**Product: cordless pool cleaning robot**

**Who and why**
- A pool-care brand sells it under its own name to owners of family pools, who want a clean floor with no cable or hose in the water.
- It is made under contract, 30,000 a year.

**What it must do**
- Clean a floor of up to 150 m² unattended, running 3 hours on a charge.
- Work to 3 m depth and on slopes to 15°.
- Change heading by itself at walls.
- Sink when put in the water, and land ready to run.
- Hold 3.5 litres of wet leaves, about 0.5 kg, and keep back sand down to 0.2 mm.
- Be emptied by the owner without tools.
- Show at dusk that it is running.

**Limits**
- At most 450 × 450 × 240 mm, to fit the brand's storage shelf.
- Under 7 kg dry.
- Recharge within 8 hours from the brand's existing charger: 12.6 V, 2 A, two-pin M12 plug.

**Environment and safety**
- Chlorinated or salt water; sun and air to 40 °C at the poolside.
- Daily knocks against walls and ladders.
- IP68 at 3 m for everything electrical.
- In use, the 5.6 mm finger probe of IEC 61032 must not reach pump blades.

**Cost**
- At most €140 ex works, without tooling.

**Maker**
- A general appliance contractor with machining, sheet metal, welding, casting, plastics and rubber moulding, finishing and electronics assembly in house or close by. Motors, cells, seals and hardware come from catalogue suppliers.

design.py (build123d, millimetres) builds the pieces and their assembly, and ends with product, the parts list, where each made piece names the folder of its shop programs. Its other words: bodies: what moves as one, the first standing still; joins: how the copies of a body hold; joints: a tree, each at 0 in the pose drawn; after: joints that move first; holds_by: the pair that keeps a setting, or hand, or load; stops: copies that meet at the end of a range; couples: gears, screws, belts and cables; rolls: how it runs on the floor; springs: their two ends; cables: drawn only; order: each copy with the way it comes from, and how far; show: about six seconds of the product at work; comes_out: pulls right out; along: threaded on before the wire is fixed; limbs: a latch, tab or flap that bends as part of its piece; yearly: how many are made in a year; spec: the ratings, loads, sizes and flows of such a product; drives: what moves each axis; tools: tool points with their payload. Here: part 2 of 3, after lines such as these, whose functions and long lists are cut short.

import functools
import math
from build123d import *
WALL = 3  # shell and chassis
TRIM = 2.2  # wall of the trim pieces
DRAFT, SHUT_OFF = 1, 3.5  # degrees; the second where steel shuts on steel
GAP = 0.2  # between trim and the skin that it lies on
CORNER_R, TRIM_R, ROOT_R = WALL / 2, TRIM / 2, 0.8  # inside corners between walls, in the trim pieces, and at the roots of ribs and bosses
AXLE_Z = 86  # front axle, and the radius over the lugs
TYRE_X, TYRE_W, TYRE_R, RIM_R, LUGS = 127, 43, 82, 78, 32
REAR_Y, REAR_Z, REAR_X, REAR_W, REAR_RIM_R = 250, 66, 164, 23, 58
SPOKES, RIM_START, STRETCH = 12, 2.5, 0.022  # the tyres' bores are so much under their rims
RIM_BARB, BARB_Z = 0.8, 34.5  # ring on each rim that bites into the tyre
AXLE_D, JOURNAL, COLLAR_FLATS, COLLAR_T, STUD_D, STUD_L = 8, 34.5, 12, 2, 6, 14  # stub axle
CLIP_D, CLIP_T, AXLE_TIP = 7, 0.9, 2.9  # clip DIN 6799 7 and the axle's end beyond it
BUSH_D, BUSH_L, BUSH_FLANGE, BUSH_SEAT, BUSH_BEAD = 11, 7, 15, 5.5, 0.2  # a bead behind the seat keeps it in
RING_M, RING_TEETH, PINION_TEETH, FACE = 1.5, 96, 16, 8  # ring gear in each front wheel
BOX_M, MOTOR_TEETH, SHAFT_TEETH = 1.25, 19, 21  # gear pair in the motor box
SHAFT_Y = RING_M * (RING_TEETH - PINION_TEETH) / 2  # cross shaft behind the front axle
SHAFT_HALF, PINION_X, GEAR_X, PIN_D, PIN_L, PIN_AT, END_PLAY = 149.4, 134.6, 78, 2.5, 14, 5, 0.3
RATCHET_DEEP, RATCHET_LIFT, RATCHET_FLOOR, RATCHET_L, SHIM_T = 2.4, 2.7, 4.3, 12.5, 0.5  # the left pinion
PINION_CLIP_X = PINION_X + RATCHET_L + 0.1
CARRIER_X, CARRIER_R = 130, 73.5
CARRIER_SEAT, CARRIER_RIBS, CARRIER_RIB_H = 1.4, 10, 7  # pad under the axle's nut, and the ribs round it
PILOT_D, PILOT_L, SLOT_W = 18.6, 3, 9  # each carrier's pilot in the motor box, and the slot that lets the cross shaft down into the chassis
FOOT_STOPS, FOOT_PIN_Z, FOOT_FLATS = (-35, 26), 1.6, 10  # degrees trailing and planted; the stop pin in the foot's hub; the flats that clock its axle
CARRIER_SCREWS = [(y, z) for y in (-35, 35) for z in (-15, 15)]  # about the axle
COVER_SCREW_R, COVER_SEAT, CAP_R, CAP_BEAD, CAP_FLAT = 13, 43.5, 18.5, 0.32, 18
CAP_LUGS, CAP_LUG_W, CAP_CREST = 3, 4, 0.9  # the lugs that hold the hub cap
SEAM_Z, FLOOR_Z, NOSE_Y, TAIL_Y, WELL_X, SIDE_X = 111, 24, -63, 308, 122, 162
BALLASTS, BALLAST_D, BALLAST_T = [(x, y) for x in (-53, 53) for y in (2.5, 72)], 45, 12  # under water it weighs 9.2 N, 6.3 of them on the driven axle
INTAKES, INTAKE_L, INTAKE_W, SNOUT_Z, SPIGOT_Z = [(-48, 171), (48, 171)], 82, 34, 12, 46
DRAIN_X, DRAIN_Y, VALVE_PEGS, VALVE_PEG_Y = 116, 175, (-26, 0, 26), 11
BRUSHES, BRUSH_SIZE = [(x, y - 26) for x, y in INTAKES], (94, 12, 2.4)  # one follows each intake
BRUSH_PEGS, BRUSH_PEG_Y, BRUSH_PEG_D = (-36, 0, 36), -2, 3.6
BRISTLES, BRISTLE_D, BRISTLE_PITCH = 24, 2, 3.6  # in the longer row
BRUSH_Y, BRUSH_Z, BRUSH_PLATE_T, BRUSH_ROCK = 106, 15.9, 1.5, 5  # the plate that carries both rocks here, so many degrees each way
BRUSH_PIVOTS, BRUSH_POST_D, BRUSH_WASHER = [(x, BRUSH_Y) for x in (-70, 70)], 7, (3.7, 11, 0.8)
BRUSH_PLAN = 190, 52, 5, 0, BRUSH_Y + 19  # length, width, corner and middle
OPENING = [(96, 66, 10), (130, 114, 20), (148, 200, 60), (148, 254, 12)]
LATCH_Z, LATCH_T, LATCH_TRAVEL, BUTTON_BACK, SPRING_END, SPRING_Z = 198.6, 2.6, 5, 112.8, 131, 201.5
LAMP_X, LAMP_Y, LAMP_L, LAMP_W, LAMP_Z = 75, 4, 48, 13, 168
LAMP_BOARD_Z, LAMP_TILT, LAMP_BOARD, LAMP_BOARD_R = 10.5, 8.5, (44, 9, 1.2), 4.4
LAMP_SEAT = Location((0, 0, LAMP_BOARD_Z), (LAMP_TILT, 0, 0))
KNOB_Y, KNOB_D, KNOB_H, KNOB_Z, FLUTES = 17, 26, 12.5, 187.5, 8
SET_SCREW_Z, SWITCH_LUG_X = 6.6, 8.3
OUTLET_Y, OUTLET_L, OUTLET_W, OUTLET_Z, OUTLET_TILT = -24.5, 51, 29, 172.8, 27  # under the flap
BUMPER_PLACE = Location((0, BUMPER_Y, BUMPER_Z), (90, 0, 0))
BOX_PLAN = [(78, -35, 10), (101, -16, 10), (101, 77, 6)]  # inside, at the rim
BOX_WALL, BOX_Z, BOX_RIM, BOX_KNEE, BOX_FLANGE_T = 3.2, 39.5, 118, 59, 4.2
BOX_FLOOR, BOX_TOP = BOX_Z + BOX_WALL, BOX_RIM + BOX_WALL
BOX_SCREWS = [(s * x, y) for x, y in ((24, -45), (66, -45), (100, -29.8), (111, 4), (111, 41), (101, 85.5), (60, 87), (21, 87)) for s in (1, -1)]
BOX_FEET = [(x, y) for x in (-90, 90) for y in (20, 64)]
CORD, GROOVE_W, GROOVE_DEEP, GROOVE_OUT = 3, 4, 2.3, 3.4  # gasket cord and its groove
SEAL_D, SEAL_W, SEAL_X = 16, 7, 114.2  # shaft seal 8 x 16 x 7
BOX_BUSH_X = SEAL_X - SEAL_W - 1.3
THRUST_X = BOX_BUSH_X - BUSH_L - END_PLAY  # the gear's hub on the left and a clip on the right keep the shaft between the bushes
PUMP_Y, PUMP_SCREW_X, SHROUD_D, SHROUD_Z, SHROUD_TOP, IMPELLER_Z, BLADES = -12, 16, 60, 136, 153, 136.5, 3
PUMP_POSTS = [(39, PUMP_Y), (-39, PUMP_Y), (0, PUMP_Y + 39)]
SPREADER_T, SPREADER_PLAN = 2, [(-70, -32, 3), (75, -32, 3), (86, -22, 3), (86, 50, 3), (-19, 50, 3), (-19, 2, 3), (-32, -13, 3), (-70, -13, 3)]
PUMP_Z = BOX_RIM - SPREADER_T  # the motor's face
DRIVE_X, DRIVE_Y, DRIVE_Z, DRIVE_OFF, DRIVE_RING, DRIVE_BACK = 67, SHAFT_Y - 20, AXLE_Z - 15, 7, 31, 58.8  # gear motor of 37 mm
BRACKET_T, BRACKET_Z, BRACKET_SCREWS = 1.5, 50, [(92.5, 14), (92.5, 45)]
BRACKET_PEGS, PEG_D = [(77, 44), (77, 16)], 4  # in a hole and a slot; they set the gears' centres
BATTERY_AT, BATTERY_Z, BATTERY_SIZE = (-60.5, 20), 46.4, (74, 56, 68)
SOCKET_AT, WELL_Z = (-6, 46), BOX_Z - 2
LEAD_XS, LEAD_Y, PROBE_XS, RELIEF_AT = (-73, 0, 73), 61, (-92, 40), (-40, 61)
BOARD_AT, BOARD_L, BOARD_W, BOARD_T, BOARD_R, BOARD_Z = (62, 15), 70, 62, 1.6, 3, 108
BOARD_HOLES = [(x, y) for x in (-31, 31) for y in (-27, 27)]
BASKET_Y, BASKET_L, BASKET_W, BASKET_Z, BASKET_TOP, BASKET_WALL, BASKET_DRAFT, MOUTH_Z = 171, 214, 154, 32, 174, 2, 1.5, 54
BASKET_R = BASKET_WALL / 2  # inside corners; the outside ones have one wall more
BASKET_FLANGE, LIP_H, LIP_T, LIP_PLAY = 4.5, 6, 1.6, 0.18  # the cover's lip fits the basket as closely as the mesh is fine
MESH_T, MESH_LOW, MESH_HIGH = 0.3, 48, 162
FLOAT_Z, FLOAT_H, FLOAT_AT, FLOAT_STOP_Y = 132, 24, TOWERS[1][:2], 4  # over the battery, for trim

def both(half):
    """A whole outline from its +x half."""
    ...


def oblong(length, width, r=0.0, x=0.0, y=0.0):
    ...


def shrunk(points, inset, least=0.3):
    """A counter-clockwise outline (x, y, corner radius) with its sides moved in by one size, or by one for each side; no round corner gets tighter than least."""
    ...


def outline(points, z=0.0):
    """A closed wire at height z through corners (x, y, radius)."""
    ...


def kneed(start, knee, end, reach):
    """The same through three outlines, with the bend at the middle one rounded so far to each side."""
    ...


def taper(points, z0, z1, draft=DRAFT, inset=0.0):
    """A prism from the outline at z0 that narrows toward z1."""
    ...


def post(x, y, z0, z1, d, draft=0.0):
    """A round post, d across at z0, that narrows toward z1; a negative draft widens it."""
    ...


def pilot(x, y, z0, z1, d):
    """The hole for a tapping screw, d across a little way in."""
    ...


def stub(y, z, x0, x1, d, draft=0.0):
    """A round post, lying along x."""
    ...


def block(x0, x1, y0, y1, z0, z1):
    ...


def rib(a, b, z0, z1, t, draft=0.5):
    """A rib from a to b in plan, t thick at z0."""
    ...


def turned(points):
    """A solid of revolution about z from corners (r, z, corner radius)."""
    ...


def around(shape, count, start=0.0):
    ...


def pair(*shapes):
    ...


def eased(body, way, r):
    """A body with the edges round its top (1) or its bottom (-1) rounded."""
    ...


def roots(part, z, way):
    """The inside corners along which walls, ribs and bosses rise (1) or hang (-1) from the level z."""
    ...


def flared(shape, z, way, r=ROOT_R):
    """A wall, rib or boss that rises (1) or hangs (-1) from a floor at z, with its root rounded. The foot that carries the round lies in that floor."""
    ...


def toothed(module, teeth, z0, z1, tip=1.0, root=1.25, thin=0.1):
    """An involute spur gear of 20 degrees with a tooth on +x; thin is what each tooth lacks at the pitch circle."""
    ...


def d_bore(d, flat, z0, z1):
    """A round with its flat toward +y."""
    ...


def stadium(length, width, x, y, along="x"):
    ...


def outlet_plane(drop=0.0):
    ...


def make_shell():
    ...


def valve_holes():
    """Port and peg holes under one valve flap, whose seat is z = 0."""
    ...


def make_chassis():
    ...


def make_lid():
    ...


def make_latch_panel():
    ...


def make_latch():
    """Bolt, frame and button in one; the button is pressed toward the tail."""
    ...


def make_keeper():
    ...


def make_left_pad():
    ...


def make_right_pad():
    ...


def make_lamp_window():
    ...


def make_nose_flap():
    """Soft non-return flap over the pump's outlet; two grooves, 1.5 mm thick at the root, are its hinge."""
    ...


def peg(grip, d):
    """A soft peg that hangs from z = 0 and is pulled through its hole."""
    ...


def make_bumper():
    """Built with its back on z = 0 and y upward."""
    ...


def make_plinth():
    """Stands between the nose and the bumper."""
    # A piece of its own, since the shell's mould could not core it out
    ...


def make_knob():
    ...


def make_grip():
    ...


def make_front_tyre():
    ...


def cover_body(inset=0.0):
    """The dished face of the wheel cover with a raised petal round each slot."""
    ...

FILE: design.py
def make_wheel_cover():
    edge = TYRE_W - 2
    slots = [(24, -1.2, 0.5), (43, -4.4, 0.5), (43, 4.4, 0.5), (24, 1.2, 0.5)], [(45.2, -4.7, 0.5), (52, -5.6, 3), (62.5, 0, 0.8), (52, 5.6, 3), (45.2, 4.7, 0.5)]
    with BuildPart() as cover:
        add(cover_body().cut(cover_body(TRIM)))
        add(block(-90, 90, -90, 90, 0, edge), mode=Mode.SUBTRACT)
        add(post(0, 0, COVER_SEAT, edge + 10, 2 * CAP_R + 3.6, -DRAFT))
        socket = turned([(0, 0), (CAP_R + CAP_BEAD + 0.03, 0), (CAP_R + CAP_BEAD + 0.03, 1.45), (CAP_R, 1.45), (CAP_R + 0.15, 8), (0, 8)])
        add([socket.moved(Location((0, 0, COVER_SEAT + TRIM))), post(0, 0, edge, edge + 12, 16)], mode=Mode.SUBTRACT)
        add(around(post(COVER_SCREW_R, 0, edge, edge + 12, 3.2), 3), mode=Mode.SUBTRACT)
        add(taper(oblong(2.4, 3, 0, CAP_R, 0), edge + 7.7, edge + 12, -DRAFT).rotate(Axis.Z, -90 - 180 / SPOKES), mode=Mode.SUBTRACT)  # to pry the cap
        add([s for slot in slots for s in around(taper(slot, edge, edge + 13, 0), SPOKES)], mode=Mode.SUBTRACT)
        add(around(post(67.5, 0, edge, edge + 13, 13), SPOKES, 180 / SPOKES), mode=Mode.SUBTRACT)
    return cover.part


def make_hub_cap():
    """Three lugs with a ramp on either side hold it: a thumb presses it in, and a blade pries it out."""
    bead = turned([(CAP_R - 0.6, 0), (CAP_R - 0.2, 0), (CAP_R + CAP_BEAD, CAP_CREST - 0.1), (CAP_R + CAP_BEAD, CAP_CREST + 0.1), (CAP_R - 0.1, 1.4), (CAP_R - 0.6, 1.4)]).rotate(Axis.Z, 180)
    with BuildPart() as cap:
        add(turned([(0, 4.5), (CAP_R - 1.3, 4.3), (CAP_R - 1.2, 0), (CAP_R - 0.2, 0), (CAP_R - 0.04, CAP_CREST), (CAP_R - 0.1, 5.9, 0.6), (0, 6.2)]))
        add(around(bead & block(0, CAP_R + 1, -CAP_LUG_W / 2, CAP_LUG_W / 2, 0, 2), CAP_LUGS, 180 / CAP_LUGS))
        # The gate's scar lies on a flat, clear of the cover's socket
        inner, outer = (taper(oblong(4, CAP_R, 0, x + 2, 0), 0, 7, -DRAFT) for x in (CAP_FLAT - 1.2, CAP_FLAT))
        add(inner & post(0, 0, 0, 5, 2 * CAP_R - 1.2))
        add(outer, mode=Mode.SUBTRACT)
    return cap.part


def wheel_hub(z0, z1, web):
    """Hub and bore of a wheel that runs on two bushes; web is where the mould parts."""
    r, deep = BUSH_D / 2, BUSH_L + 0.3
    seat = [(0, 0), (r + 0.3, 0), (r, 1.2), (r, BUSH_SEAT), (r + BUSH_BEAD, BUSH_SEAT + 0.2), (r + BUSH_BEAD, BUSH_SEAT + 0.8), (5.1, deep + 0.4)]
    return (turned([(0, z0), (8, z0), (8.4, web), (8, z1), (0, z1)]),
            turned([*((x, z0 + z) for x, z in seat), (4.9, (z0 + z1) / 2), *((x, z1 - z) for x, z in reversed(seat))]))


def rim_barb(r, z):
    """Corners of the ring on a rim, going outward along the wheel's axis."""
    return (r, z - 1.6), (r + RIM_BARB, z - 0.8), (r + RIM_BARB, z + 0.8), (r, z + 1.6)


FRONT_HUB = CARRIER_X + WALL + COLLAR_T + 1.2 - TYRE_X, CARRIER_X + WALL + COLLAR_T + JOURNAL - 1.2 - TYRE_X
RING_Z = PINION_X + 8.1 - TYRE_X


def make_front_wheel():
    web, end = RING_Z + FACE, TYRE_W - 2
    hub, bore = wheel_hub(*FRONT_HUB, web + 1.5)
    with BuildPart() as wheel:
        add(turned([(75.2, RIM_START), (RIM_R - 0.3, RIM_START), *rim_barb(RIM_R + 0.25, BARB_Z), (RIM_R + 0.15, end), (75.2, end), (74.9, web + WALL), (0, web + WALL), (0, RING_Z), (75, RING_Z)]))
        add(toothed(RING_M, RING_TEETH, RING_Z - 1, web, 1.25, 0.85, -0.25), mode=Mode.SUBTRACT)
        add([hub, *around(post(COVER_SCREW_R, 0, COVER_SEAT, web + 1, 5.8, -0.6), 3)])
        add(around(rib((7.5, 0), (76, 0), web + 1, web + 12, 2), 6, 30))
        add([bore, *around(pilot(COVER_SCREW_R, 0, COVER_SEAT, web + WALL, 2.3), 3), *around(post(34, 0, web - 1, web + 4, 14), 6)], mode=Mode.SUBTRACT)
    return wheel.part


def make_rear_tyre():
    bore = REAR_RIM_R * (1 - STRETCH)
    with BuildPart() as tyre:
        with BuildSketch(Plane.XZ):
            with BuildLine():
                Polyline((REAR_RIM_R + 1.5, REAR_W), (REAR_RIM_R, REAR_W), (bore - 0.15, REAR_W - 2.5), (bore + 0.15, 2.5), (REAR_RIM_R, 0), (REAR_RIM_R + 1.5, 0))
                ThreePointArc((REAR_RIM_R + 1.5, 0), (REAR_Z, REAR_W / 2), (REAR_RIM_R + 1.5, REAR_W))
            make_face()
        revolve(axis=Axis.Z)
    return tyre.part


REAR_HUB = SIDE_X - 0.2 + COLLAR_T + 1.2 - REAR_X, REAR_W - 1


def make_rear_wheel():
    r, face = REAR_RIM_R, REAR_W - 0.5
    hub, bore = wheel_hub(*REAR_HUB, REAR_HUB[1] - 2)
    with BuildPart() as wheel:
        add(turned([(r - 2.5, 0), (r - 0.05, 0), *rim_barb(r + 0.1, REAR_W / 2), (r - 0.1, REAR_W, 0.8), (r - 4, REAR_W, 1), (r - 6, face - 1, 2), (0, face - 1), (0, face - 3.8), (r - 2.8, face - 3.8, 1)]))
        add([hub, *around(rib((7.5, 0), (r - 1.5, 0), face - 3, 6, 1.8), 6, 180 / SPOKES)])
        add([bore, *around(taper([(30, 0, 1), (43, -5, 2), (49, 0, 2), (43, 5, 2)], 10, REAR_W, 0), SPOKES)], mode=Mode.SUBTRACT)
    return wheel.part


FOOT_X = REAR_X + REAR_HUB[1] + 1.2
FOOT_HUB = SIDE_X - 0.2 + COLLAR_T + JOURNAL - 0.2 - FOOT_X
# side view of the turning foot about its axle; planted, 6 degrees past centre, it holds the rear tyres 3 mm off the floor
FOOT_PLAN = [(18, 18, 16), (-20, 18, 15), (-28, -22, 100), (-36, -58.5, 2), (-22, -66.8, 2), (-2, -24, 30), (16, -8, 12)]
FOOT_WALL, FOOT_END_Z, SOLE_T, SOLE_NECK = 2.6, 17.5, 2.5, 5
SOLE_PEG, SOLE_PEG_D, SOLE_KEY_H = (-1.5, 9.5), 3, 12
HEEL, TOE = (Vector(*p[:2]) for p in FOOT_PLAN[3:5])
SOLE_PLACE = Plane((HEEL + TOE) / 2 + Vector(0, 0, 1.2), x_dir=TOE - HEEL).location * Location((0, 0, 0), (-1.5, 0, 0))


def foot_body(inset=0.0):
    plan = shrunk(FOOT_PLAN, [0, 0, 0, SOLE_T, 0, 0, 0])
    body = taper([(x, y, max(r, 1.8 * inset)) for x, y, r in plan], 1.2 - inset, 24, 1.5, inset)
    wedge = [(25, -5), (25, FOOT_HUB - inset), (-12, FOOT_HUB - inset), (-40, FOOT_END_Z - inset), (-75, FOOT_END_Z - inset), (-75, -5)]
    return body & taper(wedge, -50, 50, 0).moved(Plane.YZ.location)


def make_turning_foot():
    deep, (trailing, planted) = FOOT_PIN_Z + PIN_D / 2 + 0.2, FOOT_STOPS
    with BuildPart() as foot:
        room = foot_body(FOOT_WALL).solid()
        roof = [e for f in room.faces() if f.normal_at().Z > 0.7 for e in f.edges()]
        add(foot_body().cut(room.fillet(FOOT_WALL / 2, [e for e in roof if roof.count(e) == 1])))
        add(post(0, 0, 0, FOOT_HUB - 1, PIN_L + 0.6, -DRAFT))
        fillet(roots(foot.part, FOOT_HUB - FOOT_WALL, -1).filter_by(GeomType.CIRCLE).filter_by(lambda e: e.is_closed), FOOT_WALL / 2)
        add(post(0, 0, 0, FOOT_HUB, AXLE_D + 0.45, 0.6), mode=Mode.SUBTRACT)
        # The axle's pin swings in two notches of the hub, whose ends are the stops
        fan = taper([(0, 0), *((9 * math.sin(math.radians(a)), 9 * math.cos(math.radians(a))) for a in (planted, trailing))], 0, deep, 0)
        add([*around(fan, 2), *(block(-PIN_D / 2, PIN_D / 2, -9, 9, 0, deep).rotate(Axis.Z, -a) for a in FOOT_STOPS)], mode=Mode.SUBTRACT)
        add(taper(oblong(SOLE_NECK + 0.2, 5, 0, SOLE_PEG[0], SOLE_T + 1), -1, SOLE_KEY_H + 0.1, 0.6).moved(SOLE_PLACE), mode=Mode.SUBTRACT)
        peg_at = (SOLE_PLACE * Location((*SOLE_PEG, SOLE_KEY_H / 2))).position
        add(post(peg_at.X, peg_at.Y, FOOT_END_Z - 1, 4, SOLE_PEG_D + 0.2, 0.6))
    return foot.part


def make_foot_sole():
    """Grips a wet floor, which plants the foot. Its neck lies in a slot in the foot's end, and its eye is pressed onto a peg inside."""
    half, (x, y) = (TOE - HEEL).length / 2, SOLE_PEG
    with BuildPart() as sole:
        add(taper([(-half, 0, 2), (half, 0, 2), (half, SOLE_T), (-half, SOLE_T)], 0, FOOT_END_Z - 1.2, 0.6))
        add([taper(oblong(SOLE_NECK, y - 1, 0, x, (y + 1) / 2), 0, SOLE_KEY_H, 0.6), post(x, y, 0, SOLE_KEY_H, SOLE_PEG_D + 5, 0.6)])
        add(post(x, y, 0, SOLE_KEY_H, SOLE_PEG_D - 0.4, -0.6), mode=Mode.SUBTRACT)
    return sole.part


def make_rear_cap():
    """Takes the foot's place on the right axle."""
    with BuildPart() as cap:
        add(turned([(AXLE_D / 2 + 0.23, 0), (7, 0), (7.2, FOOT_HUB - 2.4, TRIM_R), (15.4, FOOT_HUB - 2.4, TRIM_R), (15.7, 1.2), (18, 1.2), (17.6, FOOT_HUB, 2), (AXLE_D / 2 + 0.12, FOOT_HUB)]))
    return cap.part


# Drive
def make_bush():
    with BuildPart() as bush:
        bore, r, bead = AXLE_D / 2 + 0.125, BUSH_D / 2 + 0.04, BUSH_D / 2 + BUSH_BEAD
        add(turned([(bore + 0.3, -1), (BUSH_FLANGE / 2, -1), (BUSH_FLANGE / 2, 0), (bead + 0.02, 0), (r, 0.8), (r, BUSH_SEAT + 0.1), (bead, BUSH_SEAT + 0.3), (bead, BUSH_SEAT + 0.6),
                    (r - 0.25, BUSH_L), (bore, BUSH_L), (bore, -0.7)]))
    return bush.part


def axle_shank():
    """M6 stud and journal; the groove takes a clip DIN 6799 7."""
    r, end = AXLE_D / 2, COLLAR_T + JOURNAL
    return turned([(0, -STUD_L), (STUD_D / 2 - 0.6, -STUD_L), (STUD_D / 2, 0.6 - STUD_L), (STUD_D / 2, 0), (r, 0),
                   (r, end), (CLIP_D / 2, end), (CLIP_D / 2, end + CLIP_T + 0.05), (r, end + CLIP_T + 0.05), (r, end + AXLE_TIP - 0.5), (r - 0.5, end + AXLE_TIP), (0, end + AXLE_TIP)])


def make_stub_axle():
    """The hexagon bears on z = 0."""
    with BuildPart() as axle:
        with BuildSketch():
            RegularPolygon(COLLAR_FLATS / 2, 6, major_radius=False)
        extrude(amount=COLLAR_T)
        add(axle_shank())
    return axle.part


FOOT_COLLAR, FOOT_PIN_AT = (FOOT_FLATS, 12, 3), FOOT_X + FOOT_PIN_Z - SIDE_X + 0.2


def make_foot_axle():
    """The left rear axle. Its oblong collar stands between two jaws of the chassis, and holds the foot's stop pin upright."""
    with BuildPart() as axle:
        with BuildSketch():
            RectangleRounded(*FOOT_COLLAR)
        extrude(amount=COLLAR_T)
        add(axle_shank())
        add(cross_hole(FOOT_PIN_AT), mode=Mode.SUBTRACT)
    return axle.part


def carrier_boot(inset=0.0):
    """Reaches in to the chassis' wall and covers the slot there. Its two ends are alike, since the right carrier is the left one turned over."""
    r, end, reach = PILOT_D / 2 + 2.4, SLOT_W / 2 + 2, SEAM_Z - AXLE_Z - 0.3
    plan = [(SHAFT_Y + x, y, corner) for x, y, corner in both([(end, -reach, 2.5), (r, -6, 10), (r, 6, 10), (end, reach, 2.5)])]
    return taper(plan, WALL if inset else 0, WELL_X + 0.1 - CARRIER_X + inset, DRAFT, inset)


def make_wheel_carrier():
    """Closes the wheel's gear room. It carries the axle, and its pilot in the motor box sets the cross shaft at its distance from this."""
    spigot, step, tip = WELL_X - 2.5 - CARRIER_X, WELL_X + 0.1 - CARRIER_X, SEAL_X + 0.4 - CARRIER_X
    with BuildPart() as carrier:
        add([post(0, 0, 0, WALL, 2 * CARRIER_R), post(0, 0, 0, spigot, 22.3, 0.7), carrier_boot(), post(SHAFT_Y, 0, step, tip, PILOT_D + 0.1, 0.6)])
        chamfer(carrier.faces().sort_by(Axis.Z)[0].edges(), 0.5)
        add(around(flared(rib((10, 0), (50, 0), 0, -CARRIER_RIB_H, 2.2), 0, -1), CARRIER_RIBS))
        add([post(0, 0, -CARRIER_SEAT, spigot, 17, -0.7), post(0, 0, -CARRIER_SEAT, WALL, STUD_D + 0.3), carrier_boot(TRIM), post(SHAFT_Y, 0, tip, 0, PIN_L + 0.7, -0.6)], mode=Mode.SUBTRACT)
        add([*(post(*at, 0, WALL, 4.2) for at in CARRIER_SCREWS), *(post(-60, y, 0, WALL, 9) for y in (-24, 24))], mode=Mode.SUBTRACT)
    return carrier.part


SHAFT_CHAMFER, SINK_D = 0.4, 3.2  # ends and cross holes have no sharp edge; the seals go on last, over a sleeve
PINION_PIN_X = PINION_X + RATCHET_DEEP - PIN_D / 2
SHAFT_PINS = -PINION_PIN_X, GEAR_X + FACE + PIN_AT, PINION_PIN_X
SHAFT_CLIPS = -PINION_CLIP_X - CLIP_T - 0.05, -THRUST_X, PINION_CLIP_X  # where each groove begins


def cross_hole(z):
    return post(0, z, -15, 15, PIN_D).moved(Plane.XZ.location)


def make_cross_shaft():
    r, mouth = AXLE_D / 2 + 0.2, SINK_D / 2 + 0.2
    throat = r - mouth + PIN_D / 2
    hole = turned([(0, -r), (mouth, -r), (PIN_D / 2, -throat), (PIN_D / 2, throat), (mouth, r), (0, r)])
    with BuildPart() as shaft:
        Cylinder(AXLE_D / 2, 2 * SHAFT_HALF)
        chamfer(shaft.edges().filter_by(GeomType.CIRCLE), SHAFT_CHAMFER)
        add([hole.moved(Location((0, 0, z), (90, 0, 0))) for z in SHAFT_PINS], mode=Mode.SUBTRACT)
        add([ring(CLIP_D, 2 * AXLE_D, CLIP_T + 0.05).moved(Location((0, 0, z))) for z in SHAFT_CLIPS], mode=Mode.SUBTRACT)  # for clips DIN 6799 7
    return shaft.part


HUB_D = 15.6


def make_pinion():
    """The right pinion. The slot in its hub goes over the shaft's pin, and a clip keeps it there."""
    teeth = RATCHET_L - FACE
    with BuildPart() as pinion:
        add([post(0, 0, teeth, -1, HUB_D, DRAFT), toothed(RING_M, PINION_TEETH, teeth, RATCHET_L, thin=0.15)])
        add([post(0, 0, -1, RATCHET_L, AXLE_D + 0.1), block(-PIN_D / 2 - 0.05, PIN_D / 2 + 0.05, -HUB_D, HUB_D, -1, RATCHET_DEEP + 0.1)], mode=Mode.SUBTRACT)
        add(turned([(6.1, teeth + 2.5), (8, teeth + 2.5), (8.1, RATCHET_L), (6, RATCHET_L)]), mode=Mode.SUBTRACT)
    return pinion.part


RATCHET_SPRING_L = PINION_CLIP_X - SHIM_T - PINION_X - RATCHET_FLOOR


def make_ratchet_pinion():
    """Tail first, the shaft's pin drives its two square faces. Nose first the pin slips up its ramps, so that the left wheel can lag on the inside of the turn."""
    sleeve = RATCHET_FLOOR + RATCHET_SPRING_L - RATCHET_LIFT
    notch = taper([(-3.5, -1), (11, -1), (11, RATCHET_DEEP), (3.5, RATCHET_DEEP), (-3.5, 0)], -11, PIN_D / 2 + 0.05, 0).moved(Plane.YZ.location)
    with BuildPart() as pinion:
        add([post(0, 0, RATCHET_L - FACE, 0, 19, DRAFT), toothed(RING_M, PINION_TEETH, RATCHET_L - FACE, RATCHET_L, thin=0.15)])
        add(turned([(0, 0), (AXLE_D / 2 + 0.125, 0), (AXLE_D / 2 + 0.125, sleeve), (5.35, sleeve), (5.45, RATCHET_FLOOR), (7.3, RATCHET_FLOOR), (7.45, RATCHET_L), (0, RATCHET_L)]), mode=Mode.SUBTRACT)
        add(around(notch, 2), mode=Mode.SUBTRACT)
    return pinion.part


def make_ratchet_spring():
    with BuildPart() as spring:
        add(ring(11.6, 13, RATCHET_SPRING_L))
    return spring.part


def make_shaft_gear():
    """Its flange keeps the motor's gear on its shaft."""
    with BuildPart() as gear:
        add([toothed(BOX_M, SHAFT_TEETH, 0.5, FACE, root=1.4, thin=0.15), post(0, 0, FACE, FACE + 1.6, BOX_M * (SHAFT_TEETH + 2) + 0.1), post(0, 0, FACE, THRUST_X - GEAR_X, HUB_D, DRAFT)])
        add([post(0, 0, FACE - 2.5, THRUST_X - GEAR_X, AXLE_D + 0.06, -0.55), post(0, 0, FACE - 2.5, 0, 18, -DRAFT), cross_hole(FACE + PIN_AT)], mode=Mode.SUBTRACT)
    return gear.part


def make_motor_gear():
    with BuildPart() as gear:
        add([toothed(BOX_M, MOTOR_TEETH, 0, FACE - 0.8, root=1.4, thin=0.15), post(0, 0, 0, -2, 10.4)])
        add(turned([(5.2, 2.5), (7.8, 2.5), (8, FACE), (5, FACE)]), mode=Mode.SUBTRACT)
        add(d_bore(5.94, 5.44, -2, FACE), mode=Mode.SUBTRACT)
    return gear.part


DRIVE_HOLES = [(DRIVE_RING / 2 * math.cos(math.radians(a)), DRIVE_RING / 2 * math.sin(math.radians(a)) - DRIVE_OFF) for a in (30, 150, 270)]
BRACKET_YS, BRACKET_TOP, BRACKET_END, BRACKET_R = (8, 52), 91, 98, 2


def make_motor_bracket():
    t = BRACKET_T
    with BuildPart() as bracket:
        side = [(DRIVE_X, BRACKET_Z, 2 * t), (BRACKET_END, BRACKET_Z), (BRACKET_END, BRACKET_Z + t), (DRIVE_X + t, BRACKET_Z + t, t), (DRIVE_X + t, BRACKET_TOP), (DRIVE_X, BRACKET_TOP)]
        add(taper(side, -BRACKET_YS[1], -BRACKET_YS[0], 0).moved(Plane.XZ.location))
        fillet([e for e in bracket.edges() if abs(e.length - t) < 1e-6], BRACKET_R)
        add([post(*at, BRACKET_Z, BRACKET_Z + t, 4.2) for at in BRACKET_SCREWS], mode=Mode.SUBTRACT)
        add([post(*BRACKET_PEGS[0], BRACKET_Z, BRACKET_Z + t, PEG_D + 0.1), taper(stadium(PEG_D + 2, PEG_D + 0.1, *BRACKET_PEGS[1], "y"), BRACKET_Z, BRACKET_Z + t, 0)], mode=Mode.SUBTRACT)
        add([stub(DRIVE_Y + y, DRIVE_Z - x, DRIVE_X, DRIVE_X + t, d) for x, y, d in ((0, 0, 12.1), *((*at, 3.4) for at in DRIVE_HOLES))], mode=Mode.SUBTRACT)
    return bracket.part


def make_drive_motor():
    with BuildPart() as motor:
        add([post(0, -DRIVE_OFF, 0, -22, 37), post(0, -DRIVE_OFF, -22, -52.8, 34.5), post(0, -DRIVE_OFF, -52.8, -55.3, 10), post(0, 0, 0, 6, 12)])
        add([block(x - 0.25, x + 0.25, -DRIVE_OFF - 1.5, -DRIVE_OFF + 1.5, -52.8, -DRIVE_BACK) for x in (-11, 11)])
        add([post(0, 0, -6, 6, 6.06), *(post(*at, 0, -3, 3) for at in DRIVE_HOLES)], mode=Mode.SUBTRACT)
    return motor.part


def make_drive_motor_shaft():
    with BuildPart() as shaft:
        add([post(0, 0, -5.9, 9, 6), d_bore(6, 5.5, 9, 21)])
    return shaft.part


# Pump
def make_pump_motor():
    with BuildPart() as motor:
        add([post(0, 0, 0, -56, 42), post(0, 0, 0, 3, 17.5), post(0, 0, -56, -59, 15)])
        fillet(motor.edges().filter_by(GeomType.CIRCLE).sort_by(SortBy.RADIUS)[-2:], 1.5)
        add([block(x - 0.25, x + 0.25, -2, 2, -56, -62) for x in (-15, 15)])
        add([post(0, 0, -20, 3, AXLE_D + 0.06), *(post(x, 0, 0, -7, 4) for x in (-PUMP_SCREW_X, PUMP_SCREW_X))], mode=Mode.SUBTRACT)
    return motor.part


HUB_H, PUMP_STUD_L, IMPELLER_WASHER = 12, 8.5, (5.3, 10, 1)


def make_pump_motor_shaft():
    """Its flat is as long as the impeller's hub, so that nut and washer tighten on steel."""
    shoulder = IMPELLER_Z - PUMP_Z
    with BuildPart() as shaft:
        add([post(0, 0, -19.9, shoulder, AXLE_D), d_bore(AXLE_D, 7, shoulder, shoulder + HUB_H), post(0, 0, shoulder + HUB_H, shoulder + HUB_H + PUMP_STUD_L, 5)])
    return shaft.part


# A pitch of 29 mm, turning clockwise from above: 4.5 m3/h against 2 kPa for 0.03 N m at 2650 rpm; the two seals take up to 0.03 more
BLADE_SWEEP, BLADE_RISE, BLADE_Z = 40, 3.2, 4.4
BLADE_FOIL = 0.8, 1.5, 1.9, 2, 1.9, 1.7, 1.4, 1.1, 0.8  # thickness from the leading to the trailing edge


def blade_section(angle, r0, r1, z0, z1):
    return Wire.make_polygon([(r0, 0, z0), (r1, 0, z0), (r1, 0, z1), (r0, 0, z1)]).rotate(Axis.Z, angle)


def make_impeller():
    last = len(BLADE_FOIL) - 1
    steps = [(BLADE_SWEEP * k / last, BLADE_Z + BLADE_RISE * k / last, t) for k, t in enumerate(BLADE_FOIL)]
    blade = Solid.make_loft([blade_section(a, 6, SHROUD_D / 2 - 1, z - t / 2, z + t / 2) for a, z, t in steps])
    with BuildPart() as impeller:
        add(turned([(0, 0), (7.4, 0), (7.6, HUB_H / 2), (7.4, HUB_H), (0, HUB_H)]))
        add(around(blade, BLADES, 10))
        add(d_bore(AXLE_D + 0.1, 7.1, 0, HUB_H), mode=Mode.SUBTRACT)
    return impeller.part


def funnel(out):
    """Shroud and nozzle of the pump, so far outside their bore."""
    r = SHROUD_D / 2 + out
    top = Edge.make_ellipse(OUTLET_L / 2 + out, (OUTLET_W / 2 + out) / math.cos(math.radians(OUTLET_TILT)), outlet_plane(0.15))
    nozzle = Solid.make_loft([Wire([Edge.make_circle(r, Plane((0, PUMP_Y, SHROUD_TOP)))]), Wire([top])], ruled=True)
    return nozzle.fuse(post(0, PUMP_Y, SHROUD_TOP, SHROUD_Z, 2 * r, -DRAFT))


def make_pump_housing():
    with BuildPart() as housing:
        add(funnel(2.6))
        for x, y in PUMP_POSTS:
            add(taper(oblong(17, 11, 3, PUMP_POSTS[0][0] - 3, 0), SHROUD_Z, SHROUD_Z + WALL).moved(Location((0, PUMP_Y, 0), (0, 0, math.degrees(math.atan2(y - PUMP_Y, x))))))
        add([funnel(0), *(post(x, y, SHROUD_Z, SHROUD_Z + WALL, 3.8) for x, y in PUMP_POSTS)], mode=Mode.SUBTRACT)
    return housing.part


# Motor box
def box_body(out):
    """The tub, so far outside its dry room."""
    plan, slope = both(BOX_PLAN), math.tan(math.radians(DRAFT))
    knee, foot = [(BOX_RIM - z) * slope - out for z in (BOX_KNEE, BOX_FLOOR)]
    floor = shrunk(plan, [foot + k + (k and out / 6) for k in (4, 0, 0, 0, 4, 12.5)], 2 * CORNER_R + out)
    return eased(kneed((shrunk(plan, -out), BOX_RIM + 1 - out / BOX_WALL), (shrunk(plan, knee), BOX_KNEE - out / 3), (floor, BOX_FLOOR - out), CORNER_R + out / 3), -1, CORNER_R + out)


def box_flange():
    return shrunk(both(BOX_PLAN), -14.5)


def make_motor_box():
    plan, (bx, by), (bl, bw, _) = both(BOX_PLAN), BATTERY_AT, BATTERY_SIZE
    with BuildPart() as box:
        add([box_body(BOX_WALL), taper(box_flange(), BOX_RIM, BOX_RIM - BOX_FLANGE_T)])
        fillet(roots(box.part, BOX_RIM - BOX_FLANGE_T, -1), CORNER_R)
        add(pair(stub(SHAFT_Y, AXLE_Z, SEAL_X + PILOT_L, 102, PILOT_D + 4, -DRAFT)))
        fillet(box.edges(Select.NEW), CORNER_R)
        add([post(x, y, BOX_RIM - 3, BOX_RIM - 12.8, 7, DRAFT) for x, y in BOX_SCREWS])
        fillet(box.edges(Select.NEW), ROOT_R)
        add([post(x, y, BOX_Z + 1, FLOOR_Z + WALL, 7.6, DRAFT) for x, y in BOX_FEET])
        add([rib((-99, 27), (99, 27), BOX_Z + 1, 29, 2.2), *(rib((x, 27), (x, 76), BOX_Z + 1, 29, 2.2) for x in (-80, -27, 27, 80))])
        add(box_body(0), mode=Mode.SUBTRACT)
        # Cradle of the battery, posts of the motor bracket
        cradle = [((bx + bl / 2 + 1.3, by - 20), (bx + bl / 2 + 1.3, by + 14)), *(((bx - 25, by + s * (bw / 2 + 1.3)), (bx + 25, by + s * (bw / 2 + 1.3))) for s in (1, -1))]
        cradle += [((bx - bl / 2 - 0.2, by + s * 12), (-100.5, by + s * 12)) for s in (1, -1)]
        gussets = [*(((bx + k, by + s * (bw / 2 + 1.3)), (bx + k, by + s * (bw / 2 + 9))) for k in (-14, 14) for s in (1, -1)), *(((bx + bl / 2 + 1.3, by + k), (bx + bl / 2 + 9, by + k)) for k in (-12, 8))]
        add([rib(a, b, BOX_FLOOR - 1, BATTERY_Z + 14, 2.2) for a, b in cradle + gussets])
        add([rib((bx + s * 20, by - bw / 2 - 1), (bx + s * 20, by + bw / 2 + 1), BOX_FLOOR - 1, BATTERY_Z, 2.2) for s in (1, -1)])
        add([*(post(x, y, BOX_FLOOR - 1, BRACKET_Z, 7.2, DRAFT) for x, y in BRACKET_SCREWS), rib((BRACKET_PEGS[0][0], BRACKET_YS[0]), (BRACKET_PEGS[0][0], BRACKET_YS[1]), BOX_FLOOR - 1, BRACKET_Z, 2.2)])
        add([s for at in BRACKET_PEGS for s in (post(*at, BOX_FLOOR - 1, BRACKET_Z, 5.6, DRAFT), post(*at, BRACKET_Z, BRACKET_Z + 2, PEG_D), post(*at, BRACKET_Z + 2, BRACKET_Z + 3, PEG_D, 25))])
        # A saddle holds the shaft gear in line while the shaft goes in, and bears the push on its pin
        add(rib((SHAFT_PINS[1], SHAFT_Y - 6), (SHAFT_PINS[1], BOX_PLAN[2][1] + 1), BOX_FLOOR - 1, AXLE_Z - 5.5, 2.6).cut(stub(SHAFT_Y, AXLE_Z, GEAR_X, THRUST_X, HUB_D + 0.6)))
        groove = [taper(plan, BOX_RIM - GROOVE_DEEP, BOX_RIM + 1, 0, -GROOVE_OUT + s * GROOVE_W / 2) for s in (-1, 1)]
        add(groove[0].cut(groove[1]), mode=Mode.SUBTRACT)
        add([*(pilot(x, y, BOX_RIM, BOX_RIM - 10.6, 2.8) for x, y in BOX_SCREWS), *(pilot(x, y, FLOOR_Z + WALL, BOX_Z - 1, 2.8) for x, y in BOX_FEET),
             *(pilot(x, y, BRACKET_Z, BRACKET_Z - 8.6, 2.8) for x, y in BRACKET_SCREWS), post(*SOCKET_AT, BOX_Z, BOX_FLOOR, 12.2)], mode=Mode.SUBTRACT)
        # Seats of the carriers' pilots, of the shaft seals 8 x 16 x 7, and of the shaft's two bushes
        add(pair(stub(SHAFT_Y, AXLE_Z, SEAL_X, SEAL_X + PILOT_L, PILOT_D + 0.25)), mode=Mode.SUBTRACT)
        add(pair(stub(SHAFT_Y, AXLE_Z, SEAL_X, BOX_BUSH_X, SEAL_D), stub(SHAFT_Y, AXLE_Z, SEAL_X, SEAL_X - 1, SEAL_D + 0.5, 18),
                 stub(SHAFT_Y, AXLE_Z, SEAL_X, 98, BUSH_D), stub(SHAFT_Y, AXLE_Z, BOX_BUSH_X, BOX_BUSH_X - 1.5, BUSH_D + 0.6, 14)), mode=Mode.SUBTRACT)
    return box.part


PUMP_SEAL_Z, PUMP_PAD_Z, PROBE_Z, O_RING_SEAT = PUMP_Z + 5, BOX_TOP + 1.1, BOX_TOP + 12, 0.78
COVER_RIB_H, PUMP_PILOT_D, PORT_D = 10, 21.2, 12.2
BOARD_SCREWS = [(BOARD_AT[0] + x, BOARD_AT[1] + y) for x, y in BOARD_HOLES]

def make_box_cover():
    plan, pump_screws, top, r = both(BOX_PLAN), [(x, PUMP_Y) for x in (-PUMP_SCREW_X, PUMP_SCREW_X)], BOX_TOP + COVER_RIB_H, SEAL_D / 2
    with BuildPart() as cover:
        add(taper(box_flange(), BOX_RIM, BOX_TOP))
        add(taper(plan, BOX_RIM, BOX_RIM - 2.5, inset=0.3).cut(taper(plan, BOX_RIM, BOX_RIM - 2.5, -DRAFT, 1.8)))
        # A rib over the gasket carries its push from screw to screw, and cross ribs keep the cover flat
        add(taper(plan, BOX_TOP, top, DRAFT, -GROOVE_OUT - 1.3).cut(taper(plan, BOX_TOP, top, -DRAFT, 1.3 - GROOVE_OUT)))
        front, back = BOX_PLAN[0][1] - GROOVE_OUT, BOX_PLAN[2][1] + GROOVE_OUT
        add([rib((s * x, front), (s * x, back), BOX_TOP, top - 0.5, 2.2) for x in (26, 54) for s in (1, -1)])
        add(post(0, PUMP_Y, BOX_TOP, PUMP_SEAL_Z + 2 * SEAL_W + 0.3, SEAL_D + 6, DRAFT))
        add([*(post(x, y, BOX_TOP, SHROUD_Z, 7.4, DRAFT) for x, y in PUMP_POSTS), *(post(x, LEAD_Y, BOX_TOP, PROBE_Z, 7.4, DRAFT) for x in PROBE_XS)])
        fillet(roots(cover.part, BOX_TOP, 1), CORNER_R)
        add([post(0, PUMP_Y, BOX_RIM, PUMP_Z + GAP, PUMP_PILOT_D), *(post(*at, BOX_TOP, PUMP_PAD_Z, 11.6) for at in pump_screws)])
        add([post(x, y, BOX_RIM, BOARD_Z, 6.2, DRAFT) for x, y in BOARD_SCREWS])
        add([post(0, PUMP_Y, PUMP_Z, PUMP_Z + 3.3, 17.6), post(0, PUMP_Y, PUMP_Z, 140, AXLE_D + 1)], mode=Mode.SUBTRACT)
        add(turned([(0, 0), (r - 0.05, 0), (r - 0.05, SEAL_W - 0.4), (r, SEAL_W), (r, 2 * SEAL_W - 0.7), (r + 0.3, 2 * SEAL_W + 0.3), (0, 2 * SEAL_W + 0.3)]).moved(Location((0, PUMP_Y, PUMP_SEAL_Z))), mode=Mode.SUBTRACT)
        add([s for at in pump_screws for s in (post(*at, BOX_RIM, PUMP_PAD_Z, 4.3), post(*at, PUMP_PAD_Z - O_RING_SEAT, PUMP_PAD_Z, 6.5))], mode=Mode.SUBTRACT)
        add([*(post(x, y, BOX_RIM, BOX_TOP, 3.9) for x, y in BOX_SCREWS), *(post(*at, BOX_RIM, BOX_TOP, PORT_D) for at in (*((x, LEAD_Y) for x in LEAD_XS), RELIEF_AT)),
             *(post(x, LEAD_Y, BOX_RIM, PROBE_Z, 3.08, -0.55) for x in PROBE_XS), *(pilot(x, y, SHROUD_Z, BOX_TOP, 2.8) for x, y in PUMP_POSTS),
             *(pilot(x, y, BOARD_Z, BOX_RIM, 2.3) for x, y in BOARD_SCREWS)], mode=Mode.SUBTRACT)
    return cover.part


SPREADER_HOLES = [(0, PUMP_Y, PUMP_PILOT_D + 0.4), *((x, PUMP_Y, 4.3) for x in (-PUMP_SCREW_X, PUMP_SCREW_X)), *((x, y, 7.5) for x, y in BOARD_SCREWS[:2])]


def make_heat_spreader():
    """Clamped between pump motor and cover, and bonded to the cover with conductive adhesive."""
    with BuildPart() as plate:
        add(taper(SPREADER_PLAN, 0, SPREADER_T, 0))
        add([post(x, y, 0, SPREADER_T, d) for x, y, d in SPREADER_HOLES], mode=Mode.SUBTRACT)
    return plate.part


def make_box_gasket():
    path = outline(shrunk(both(BOX_PLAN), -GROOVE_OUT))
    with BuildPart() as gasket:
        add(Solid.sweep(Face(Wire.make_circle(CORD / 2, Plane(path @ 0, z_dir=path % 0))), path))
    return gasket.part


def make_shaft_seal():
    r, h, w = AXLE_D / 2, (SEAL_D - AXLE_D) / 2, SEAL_W
    ring = [(0.93, 0), (1, 0.1), (1, 0.9), (0.93, 1), (0.76, 1), (0.72, 0.95), (0.72, 0.28)]
    lip = [(0.26, 0.28), (0.22, 0.42), (0.3, 0.56), (0.33, 0.88), (0.3, 0.95), (0.2, 0.95), (0, 0.72), (0.12, 0.28), (0.12, 0.17), (0, 0.1), (0, 0.04), (0.14, 0)]
    with BuildPart() as seal:
        add(turned([*((r + a * h, b * w) for a, b in ring), *((r + a * w, b * w) for a, b in lip)]))
    return seal.part


PROBE = [(0, -21), (1.2, -21), (1.5, -20.5), (1.5, 0), (3, 0), (3, 1.5), (0, 1.5)]


def make_probe():
    """Water electrode, sealed in with epoxy; its lead is crimped to the lower end."""
    with BuildPart() as probe:
        add(turned(PROBE))
    return probe.part


def make_battery():
    with BuildPart() as pack:
        add(taper(oblong(*BATTERY_SIZE[:2], 9.3), 0, BATTERY_SIZE[2], 0))
    return pack.part


PAD_SIZE = 56, 36, 5


def make_battery_pad():
    with BuildPart() as pad:
        add(taper(oblong(*PAD_SIZE[:2], 4), 0, PAD_SIZE[2], 0))
    return pad.part


def make_main_board():
    with BuildPart() as board:
        with BuildSketch():
            RectangleRounded(BOARD_L, BOARD_W, BOARD_R)
            with Locations(*BOARD_HOLES):
                Circle(1.6, mode=Mode.SUBTRACT)
        extrude(amount=BOARD_T)
    return board.part


def make_lamp_board():
    with BuildPart() as board:
        with BuildSketch():
            RectangleRounded(*LAMP_BOARD[:2], LAMP_BOARD_R)
        extrude(amount=LAMP_BOARD[2])
    return board.part


LEAD_D, PLUG_BEND, PLUG_ARM = 3.2, 17, 20


def make_lamp_potting():
    with BuildPart() as potting:
        add(taper(stadium(LAMP_L, LAMP_W, 0, 0, "y"), 0, 20, DRAFT, 1.56))
        add([block(-10, 10, -30, 30, 0, 20).moved(LAMP_SEAT), post(0, 0, 0, 20, LEAD_D)], mode=Mode.SUBTRACT)
    return potting.part


def make_lead_plug():
    """Moulded onto its lead, which leaves along +x; its ring screws onto a socket."""
    with BuildPart() as plug:
        add([post(0, 0, 0, 10, 16), post(0, 0, 10, PLUG_BEND + 5, 12), stub(0, PLUG_BEND, 0, PLUG_ARM, 9, 3)])
        add([post(0, 0, 0, 7.8, 12), stub(0, PLUG_BEND, PLUG_ARM - 6, PLUG_ARM, LEAD_D), *around(post(8.5, 0, 0, 10, 2.4), 12)], mode=Mode.SUBTRACT)
    return plug.part


def make_relief_valve():
    """Seats with its sealed hexagon on z = 0. It lets gas out of the box and no water in."""
    with BuildPart() as valve:
        with BuildSketch():
            RegularPolygon(8.5, 6, major_radius=False)
        extrude(amount=4)
        add([post(0, 0, -9, 0, 12), post(0, 0, 4, 11, 15)])
        add([post(0, 0, -9, 0, 6), *around(block(5.5, 8, -2, 2, 5, 8), 4)], mode=Mode.SUBTRACT)
    return valve.part


WELL_SEAL = 25, 35, 3  # bore, outside, thickness


def make_well_seal():
    """Foam ring between the motor box and the well of the charge socket."""
    with BuildPart() as seal:
        add(ring(*WELL_SEAL))
    return seal.part


def make_socket(key=0):
    """Seats with its sealed flange on z = 0; it has two pins, and a key that stands turned by so many degrees."""
    with BuildPart() as socket:
        add([post(0, 0, -10, 9, 12), post(0, 0, -2.5, 0, 18), *(post(x, 0, 9, 13, 1.6) for x in (-2.5, 2.5))])
        add(post(0, 0, -10, -3, 9).cut(block(-1, 1, 3.5, 5, -10, -3).rotate(Axis.Z, key), *(post(x, 0, -8, -3, 1.5) for x in (-2, 2))), mode=Mode.SUBTRACT)
    return socket.part


def make_socket_cap():
    with BuildPart() as cap:
        add([post(0, 0, 0, -10, 17), taper(oblong(15, 3, 1), -10, -17, 0)])
        add([post(0, 0, 0, -7.8, 12), *around(post(9, 0, 0, -10, 2.4), 12)], mode=Mode.SUBTRACT)
    return cap.part


SWITCH_BUSH = 6


def make_switch():
    with BuildPart() as switch:
        add([post(0, 0, 0, -11, 20), post(0, 0, 0, SWITCH_BUSH, 10), post(SWITCH_LUG_X, 0, 0, 2.5, 2.6)])
        add(post(0, 0, -5, SWITCH_BUSH, 6.06), mode=Mode.SUBTRACT)
    return switch.part


def make_switch_shaft():
    with BuildPart() as shaft:
        add([post(0, 0, -4.9, SWITCH_BUSH + 0.3, 6), d_bore(6, 4.5, SWITCH_BUSH + 0.3, 14)])
    return shaft.part


def make_ballast():
    with BuildPart() as ballast:
        add(turned([(2.5, 0), (BALLAST_D / 2 - 0.5, 0), (BALLAST_D / 2, 0.5), (BALLAST_D / 2, BALLAST_T - 0.5), (BALLAST_D / 2 - 0.5, BALLAST_T), (2.5, BALLAST_T)]))
    return ballast.part


def make_float():
    """Built about the tower that it is pushed onto."""
    with BuildPart() as foam:
        add(taper(oblong(25, 96, 6, 0, 39), 0, FLOAT_H, 1.5))
        add(post(0, 0, FLOAT_H, 0, 11.8, -0.6), mode=Mode.SUBTRACT)
    return foam.part


# Filter but for its cover
def basket_rim():
    return oblong(BASKET_L, BASKET_W, 10, 0, BASKET_Y)


def basket_body(inset=0.0):
    return eased(taper(basket_rim(), BASKET_TOP, BASKET_Z + inset, BASKET_DRAFT, inset), -1, BASKET_R + BASKET_WALL - inset)


def basket_sides():
    """Each wall of the basket: its place, with z out of the wall and y up it from the rim's inner edge; its number of windows; their width in all."""
    sides = [(0, BASKET_W, 4, BASKET_L - 40), (90, BASKET_L, 3, BASKET_W - 40), (180, BASKET_W, 4, BASKET_L - 40), (270, BASKET_L, 3, BASKET_W - 40)]
    return [(Location((0, BASKET_Y, BASKET_TOP), (0, 0, turn)) * Location((0, BASKET_WALL - across / 2, 0), (90 + BASKET_DRAFT, 0, 0)), count, width) for turn, across, count, width in sides]


def basket_windows(count, width, z0, z1):
    pitch = (width + 6) / count
    return [taper(oblong(pitch - 6, MESH_HIGH - MESH_LOW, 3, (k - (count - 1) / 2) * pitch, (MESH_HIGH + MESH_LOW) / 2 - BASKET_TOP), z0, z1, -5) for k in range(count)]


def intake_places():
    return [Location((x, y, MOUTH_Z)) for x, y in INTAKES]


def make_filter_basket():
    mouths = [oblong(INTAKE_L, INTAKE_W, 5, *at) for at in INTAKES]
    with BuildPart() as basket:
        add(taper(basket_rim(), BASKET_TOP, BASKET_TOP - WALL, inset=-BASKET_FLANGE))
        add(basket_body())
        fillet(roots(basket.part, BASKET_TOP - WALL, -1), BASKET_R)
        add(basket_body(BASKET_WALL), mode=Mode.SUBTRACT)
        add([flared(taper(m, MOUTH_Z, BASKET_Z + 1, -DRAFT), BASKET_Z + BASKET_WALL, 1, BASKET_R) for m in mouths])
        add([eased(taper(m, MOUTH_Z - WALL, BASKET_Z - 1, -DRAFT, BASKET_WALL), 1, BASKET_R) for m in mouths], mode=Mode.SUBTRACT)
        add([hole.moved(place) for place in intake_places() for hole in valve_holes()], mode=Mode.SUBTRACT)
        add([w.moved(place) for place, count, width in basket_sides() for w in basket_windows(count, width, -0.5, 3)], mode=Mode.SUBTRACT)
    return basket.part


def mesh_outline(width):
    return oblong(width + 8, MESH_HIGH - MESH_LOW + 10, 2, 0, (MESH_HIGH + MESH_LOW) / 2 - BASKET_TOP)


def make_long_mesh():
    with BuildPart() as mesh:
        add(taper(mesh_outline(BASKET_L - 40), 0, MESH_T, 0))
    return mesh.part


def make_short_mesh():
    with BuildPart() as mesh:
        add(taper(mesh_outline(BASKET_W - 40), 0, MESH_T, 0))
    return mesh.part


def top_mesh_outline():
    return shrunk(basket_rim(), BASKET_WALL + LIP_T + 0.6)


def make_top_mesh():
    with BuildPart() as mesh:
        add(taper(top_mesh_outline(), 0, MESH_T, 0))
    return mesh.part


def make_filter_cover():
    """Built with its underside on z = 0. Its lip plugs the basket, and the shut lid holds both down."""
    middle, lip = BASKET_Y + 10, BASKET_WALL + LIP_PLAY
    with BuildPart() as cover:
        add(taper(both(OPENING), 0, WALL, DRAFT, 1.5))
        frame = [(88, 80, 6), (116, 119, 10), (132, 201, 30), (132, 246, 4)]
        bars = [*(rib((-150, y), (150, y), 0, WALL, 2.6) for y in (middle - 50, middle, middle + 35)), *(rib((x, 70), (x, 260), 0, WALL, 2.6) for x in (-55, 55))]
        over_rim = taper(basket_rim(), 0, WALL, 0, -BASKET_FLANGE).cut(taper(basket_rim(), 0, WALL, 0, lip + LIP_T + 4.5))
        add(taper(both(frame), 0, WALL, 0).cut(*bars, over_rim), mode=Mode.SUBTRACT)
        add(taper(basket_rim(), 0, -LIP_H, BASKET_DRAFT, lip).cut(taper(basket_rim(), 0, -LIP_H, -DRAFT, lip + LIP_T)))
        # Ribs from rim to rim, and the finger grip
        ribs = [((-BASKET_L / 2, middle), (BASKET_L / 2, middle)), *(((x, BASKET_Y - BASKET_W / 2), (x, BASKET_Y + BASKET_W / 2 - 2)) for x in (-55, 55))]
        add([*(rib(a, b, WALL, WALL + 5.5, 2.6) for a, b in ribs), rib((-35, middle), (35, middle), WALL, WALL + 12, 2.6)])
    return cover.part


def make_valve_flap():
    """Lies on z = 0; it bends in front of its pegs."""
    with BuildPart() as flap:
        add(taper(oblong(76, 30, 4), 0, 1.5, 0))
        add([peg(WALL, 3.6).moved(Location((x, VALVE_PEG_Y, 0))) for x in VALVE_PEGS])
    return flap.part


def make_brush_strip():
    """Hangs from z = 0 on three pegs. Two staggered rows of bristles, of 60 Shore A, stand on the floor."""
    length, width, back = BRUSH_SIZE
    spots = [(BRISTLE_PITCH * (k - (count - 1) / 2), y) for count, y in ((BRISTLES, 3.6), (BRISTLES - 1, 0.4)) for k in range(count)]
    with BuildPart() as brush:
        add(taper(oblong(length, width, 3), 0, -back))
        add([post(x, y, -back, -BRUSH_Z, BRISTLE_D, 1.5) for x, y in spots])
        add([peg(BRUSH_PLATE_T, BRUSH_PEG_D).moved(Location((x, BRUSH_PEG_Y, 0), (180, 0, 0))) for x in BRUSH_PEGS])
    return brush.part


BRUSH_PLATE_HOLES = [*((x, y, BRUSH_POST_D + 0.6) for x, y in BRUSH_PIVOTS), *((x + k, y + BRUSH_PEG_Y, BRUSH_PEG_D) for x, y in BRUSHES for k in BRUSH_PEGS)]


def make_brush_plate():
    """Under water it weighs 1 N, and presses the bristles on the floor with 0.4 N; their drag raises this to 0.5."""
    with BuildPart() as plate:
        add(taper(oblong(*BRUSH_PLAN), 0, BRUSH_PLATE_T, 0))
        add([post(x, y, 0, BRUSH_PLATE_T, d) for x, y, d in BRUSH_PLATE_HOLES], mode=Mode.SUBTRACT)
    return plate.part


def make_latch_spring():
    with BuildPart() as spring:
        add(post(0, 0, 0, SPRING_END - BUTTON_BACK, 6.4).cut(post(0, 0, 0, SPRING_END - BUTTON_BACK, 5)))
    return spring.part


# Standard parts, all but the O-ring in stainless steel
def pan_screw(d, length, head, high, tip):
    with BuildPart() as screw:
        add(turned([(0, -length), (tip[0] / 2, -length), (d / 2, tip[1] - length), (d / 2, 0), (head / 2, 0), (head / 2, high, high * 0.55), (0, high)]))
        add([block(-a, a, -b, b, high * 0.45, high) for a, b in ((head * 0.28, 0.4), (0.4, head * 0.28))], mode=Mode.SUBTRACT)
    return screw.part


def ring(bore, outside, high):
    with BuildPart() as part:
        add(post(0, 0, 0, high, outside).cut(post(0, 0, 0, high, bore)))
    return part.part


def nut(d, flats, high, collar=0.0):
    with BuildPart() as part:
        with BuildSketch():
            RegularPolygon(flats / 2, 6, major_radius=False)
        extrude(amount=high)
        if collar:
            add(post(0, 0, high, high + collar, flats - 0.6))
        add(post(0, 0, 0, high + collar, d), mode=Mode.SUBTRACT)
    return part.part


def make_clip():
    with BuildPart() as clip:
        add(ring(CLIP_D, 14, CLIP_T))
        add(taper([(2, -2.9), (8, -4.5), (8, 4.5), (2, 2.9), (0, 0)], 0, CLIP_T, 0), mode=Mode.SUBTRACT)
    return clip.part


def make_set_screw():
    with BuildPart() as screw:
        add(turned([(0, -6), (1.15, -6), (1.5, -5.64), (1.5, 0), (0, 0)]))
        with BuildSketch():
            RegularPolygon(0.75, 6, major_radius=False)
        extrude(amount=-2.3, mode=Mode.SUBTRACT)
    return screw.part


def make_o_ring():
    with BuildPart() as o_ring:
        Torus(2.5, 0.5)
    return o_ring.part


# Places
def at(x, y, z, turn=0.0):
    return Location((x, y, z), (0, 0, turn))


def under(x, y, z):
    return Location((x, y, z), (180, 0, 0))


def outward(side, x, y, z, turn=0.0):
    """On the left (1) or the right (-1), with z pointing outward and x toward the tail."""
    return Plane((side * x, y, z), x_dir=(0, 1, 0), z_dir=(side, 0, 0)).location * Location((0, 0, 0), (0, 0, turn))


SIDES = 1, -1
WHEEL_TURN = 180 / SPOKES
FRONT_COLLAR, REAR_COLLAR, REAR_NUT_X = CARRIER_X + WALL, SIDE_X - 0.2, SIDE_X - 4.62
MESH_LINE = math.degrees(math.atan2(AXLE_Z - DRIVE_Z, SHAFT_Y - DRIVE_Y))
MOTOR_TURN = MESH_LINE + ((MESH_LINE + 180) % (360 / SHAFT_TEETH) - 180 / SHAFT_TEETH) * SHAFT_TEETH / MOTOR_TEETH  # a tooth stands in a gap
DRIVE_PLACE = Plane((DRIVE_X, DRIVE_Y, DRIVE_Z), x_dir=(0, 0, -1), z_dir=(1, 0, 0)).location
BOARD_PLACE = Location((*BOARD_AT, BOARD_Z), (0, 180, 0))
SWITCH_Z, LEAD_PLUG_Z = KNOB_Z - WALL, BOX_TOP + 2.5
PINS = [*((x, SHAFT_Y, AXLE_Z) for x in SHAFT_PINS), (FOOT_X + FOOT_PIN_Z, REAR_Y, REAR_Z)]

if __name__ == "__main__":
    long_screw, short_screw, trim_screw = pan_screw(3.5, 13, 6.6, 2.9, (0.7, 2.8)), pan_screw(3.5, 9.5, 6.6, 2.9, (0.7, 2.8)), pan_screw(2.9, 9.5, 5.5, 2.4, (0.6, 2.3))
    m3_screw, m4_screw, m5_screw = pan_screw(3, 4, 5.6, 2.4, (2.3, 0.4)), pan_screw(4, 12, 8, 3.1, (3.1, 0.5)), pan_screw(5, 12, 9.5, 3.7, (3.8, 0.6))
    front_tyre, front_wheel, wheel_cover, hub_cap, carrier = make_front_tyre(), make_front_wheel(), make_wheel_cover(), make_hub_cap(), make_wheel_carrier()
    rear_tyre, rear_wheel, bush, axle, clip = make_rear_tyre(), make_rear_wheel(), make_bush(), make_stub_axle(), make_clip()
    window, lamp_board, potting, valve, brush = make_lamp_window(), make_lamp_board(), make_lamp_potting(), make_valve_flap(), make_brush_strip()
    seal, probe, ballast, o_ring, long_mesh, short_mesh = make_shaft_seal(), make_probe(), make_ballast(), make_o_ring(), make_long_mesh(), make_short_mesh()
    axle_washer, axle_nut, socket_nut, wave_washer, spring_pin = ring(6.4, 12, 1.6), nut(6, 10, 5.2, 1.8), nut(12, 18, 5), ring(5.3, 10, 0.5), ring(1.5, PIN_D, PIN_L)
    socket, lead_plug, brush_washer = make_socket(), make_lead_plug(), ring(*BRUSH_WASHER)
    front = [outward(s, TYRE_X, 0, AXLE_Z, WHEEL_TURN) for s in SIDES]
    rear = [outward(s, REAR_X, REAR_Y, REAR_Z) for s in SIDES]
    collars = [outward(s, x, y, z) for x, y, z in ((FRONT_COLLAR, 0, AXLE_Z), (REAR_COLLAR, REAR_Y, REAR_Z)) for s in SIDES]
    nut_seats = [outward(s, x, y, z) * under(0, 0, 0) for x, y, z in ((CARRIER_X - CARRIER_SEAT, 0, AXLE_Z), (REAR_NUT_X, REAR_Y, REAR_Z)) for s in SIDES]
    bush_places = [place * end for places, hub in ((front, FRONT_HUB), (rear, REAR_HUB)) for place in places for end in (at(0, 0, hub[0]), under(0, 0, hub[1]))]
    bush_places += [outward(s, BOX_BUSH_X, SHAFT_Y, AXLE_Z) * under(0, 0, 0) for s in SIDES]
    walls = [place * at(0, 0, -MESH_T) for place, _, _ in basket_sides()]
    pump_screws = (-PUMP_SCREW_X, PUMP_SCREW_X)
    assembly = Compound(children=[
        Location() * make_chassis(),  # Chassis-1
        Location() * make_shell(),  # Shell-1
        Location() * make_grip(),  # Grip-1
        Location() * make_keeper(),  # Keeper-1
        Location() * make_left_pad(),  # Left pad-1
        Location() * make_right_pad(),  # Right pad-1
        Location() * make_nose_flap(),  # Nose flap-1
        BUMPER_PLACE * make_plinth(),  # Plinth-1
        BUMPER_PLACE * make_bumper(),  # Bumper-1
        *[at(s * LAMP_X, LAMP_Y, LAMP_Z) * window for s in SIDES],  # Lamp window
        *[at(s * LAMP_X, LAMP_Y, LAMP_Z) * LAMP_SEAT * at(0, 0, 0, 90) * lamp_board for s in SIDES],  # Lamp board
        *[at(s * LAMP_X, LAMP_Y, LAMP_Z) * potting for s in SIDES],  # Lamp potting
        at(0, KNOB_Y, SWITCH_Z) * make_switch(),  # Main switch-1
        at(0, KNOB_Y, SWITCH_Z) * make_switch_shaft(),  # Main switch shaft-1
        at(0, KNOB_Y, KNOB_Z) * nut(10, 12, 2),  # Switch nut-1
        at(0, KNOB_Y, KNOB_Z + 0.5) * make_knob(),  # Knob-1
        Location((0, KNOB_Y + 7.5, KNOB_Z + 0.5 + SET_SCREW_Z), (-90, 0, 0)) * make_set_screw(),  # Knob screw-1
        Location() * make_lid(),  # Lid-1
        Location() * make_latch_panel(),  # Latch panel-1
        Location() * make_latch(),  # Latch-1
        Location((0, BUTTON_BACK, SPRING_Z), (-90, 0, 0)) * make_latch_spring(),  # Latch spring-1
        *[outward(s, TYRE_X, 0, AXLE_Z) * front_tyre for s in SIDES],  # Front tyre
        *[place * front_wheel for place in front],  # Front wheel
        *[place * wheel_cover for place in front],  # Wheel cover
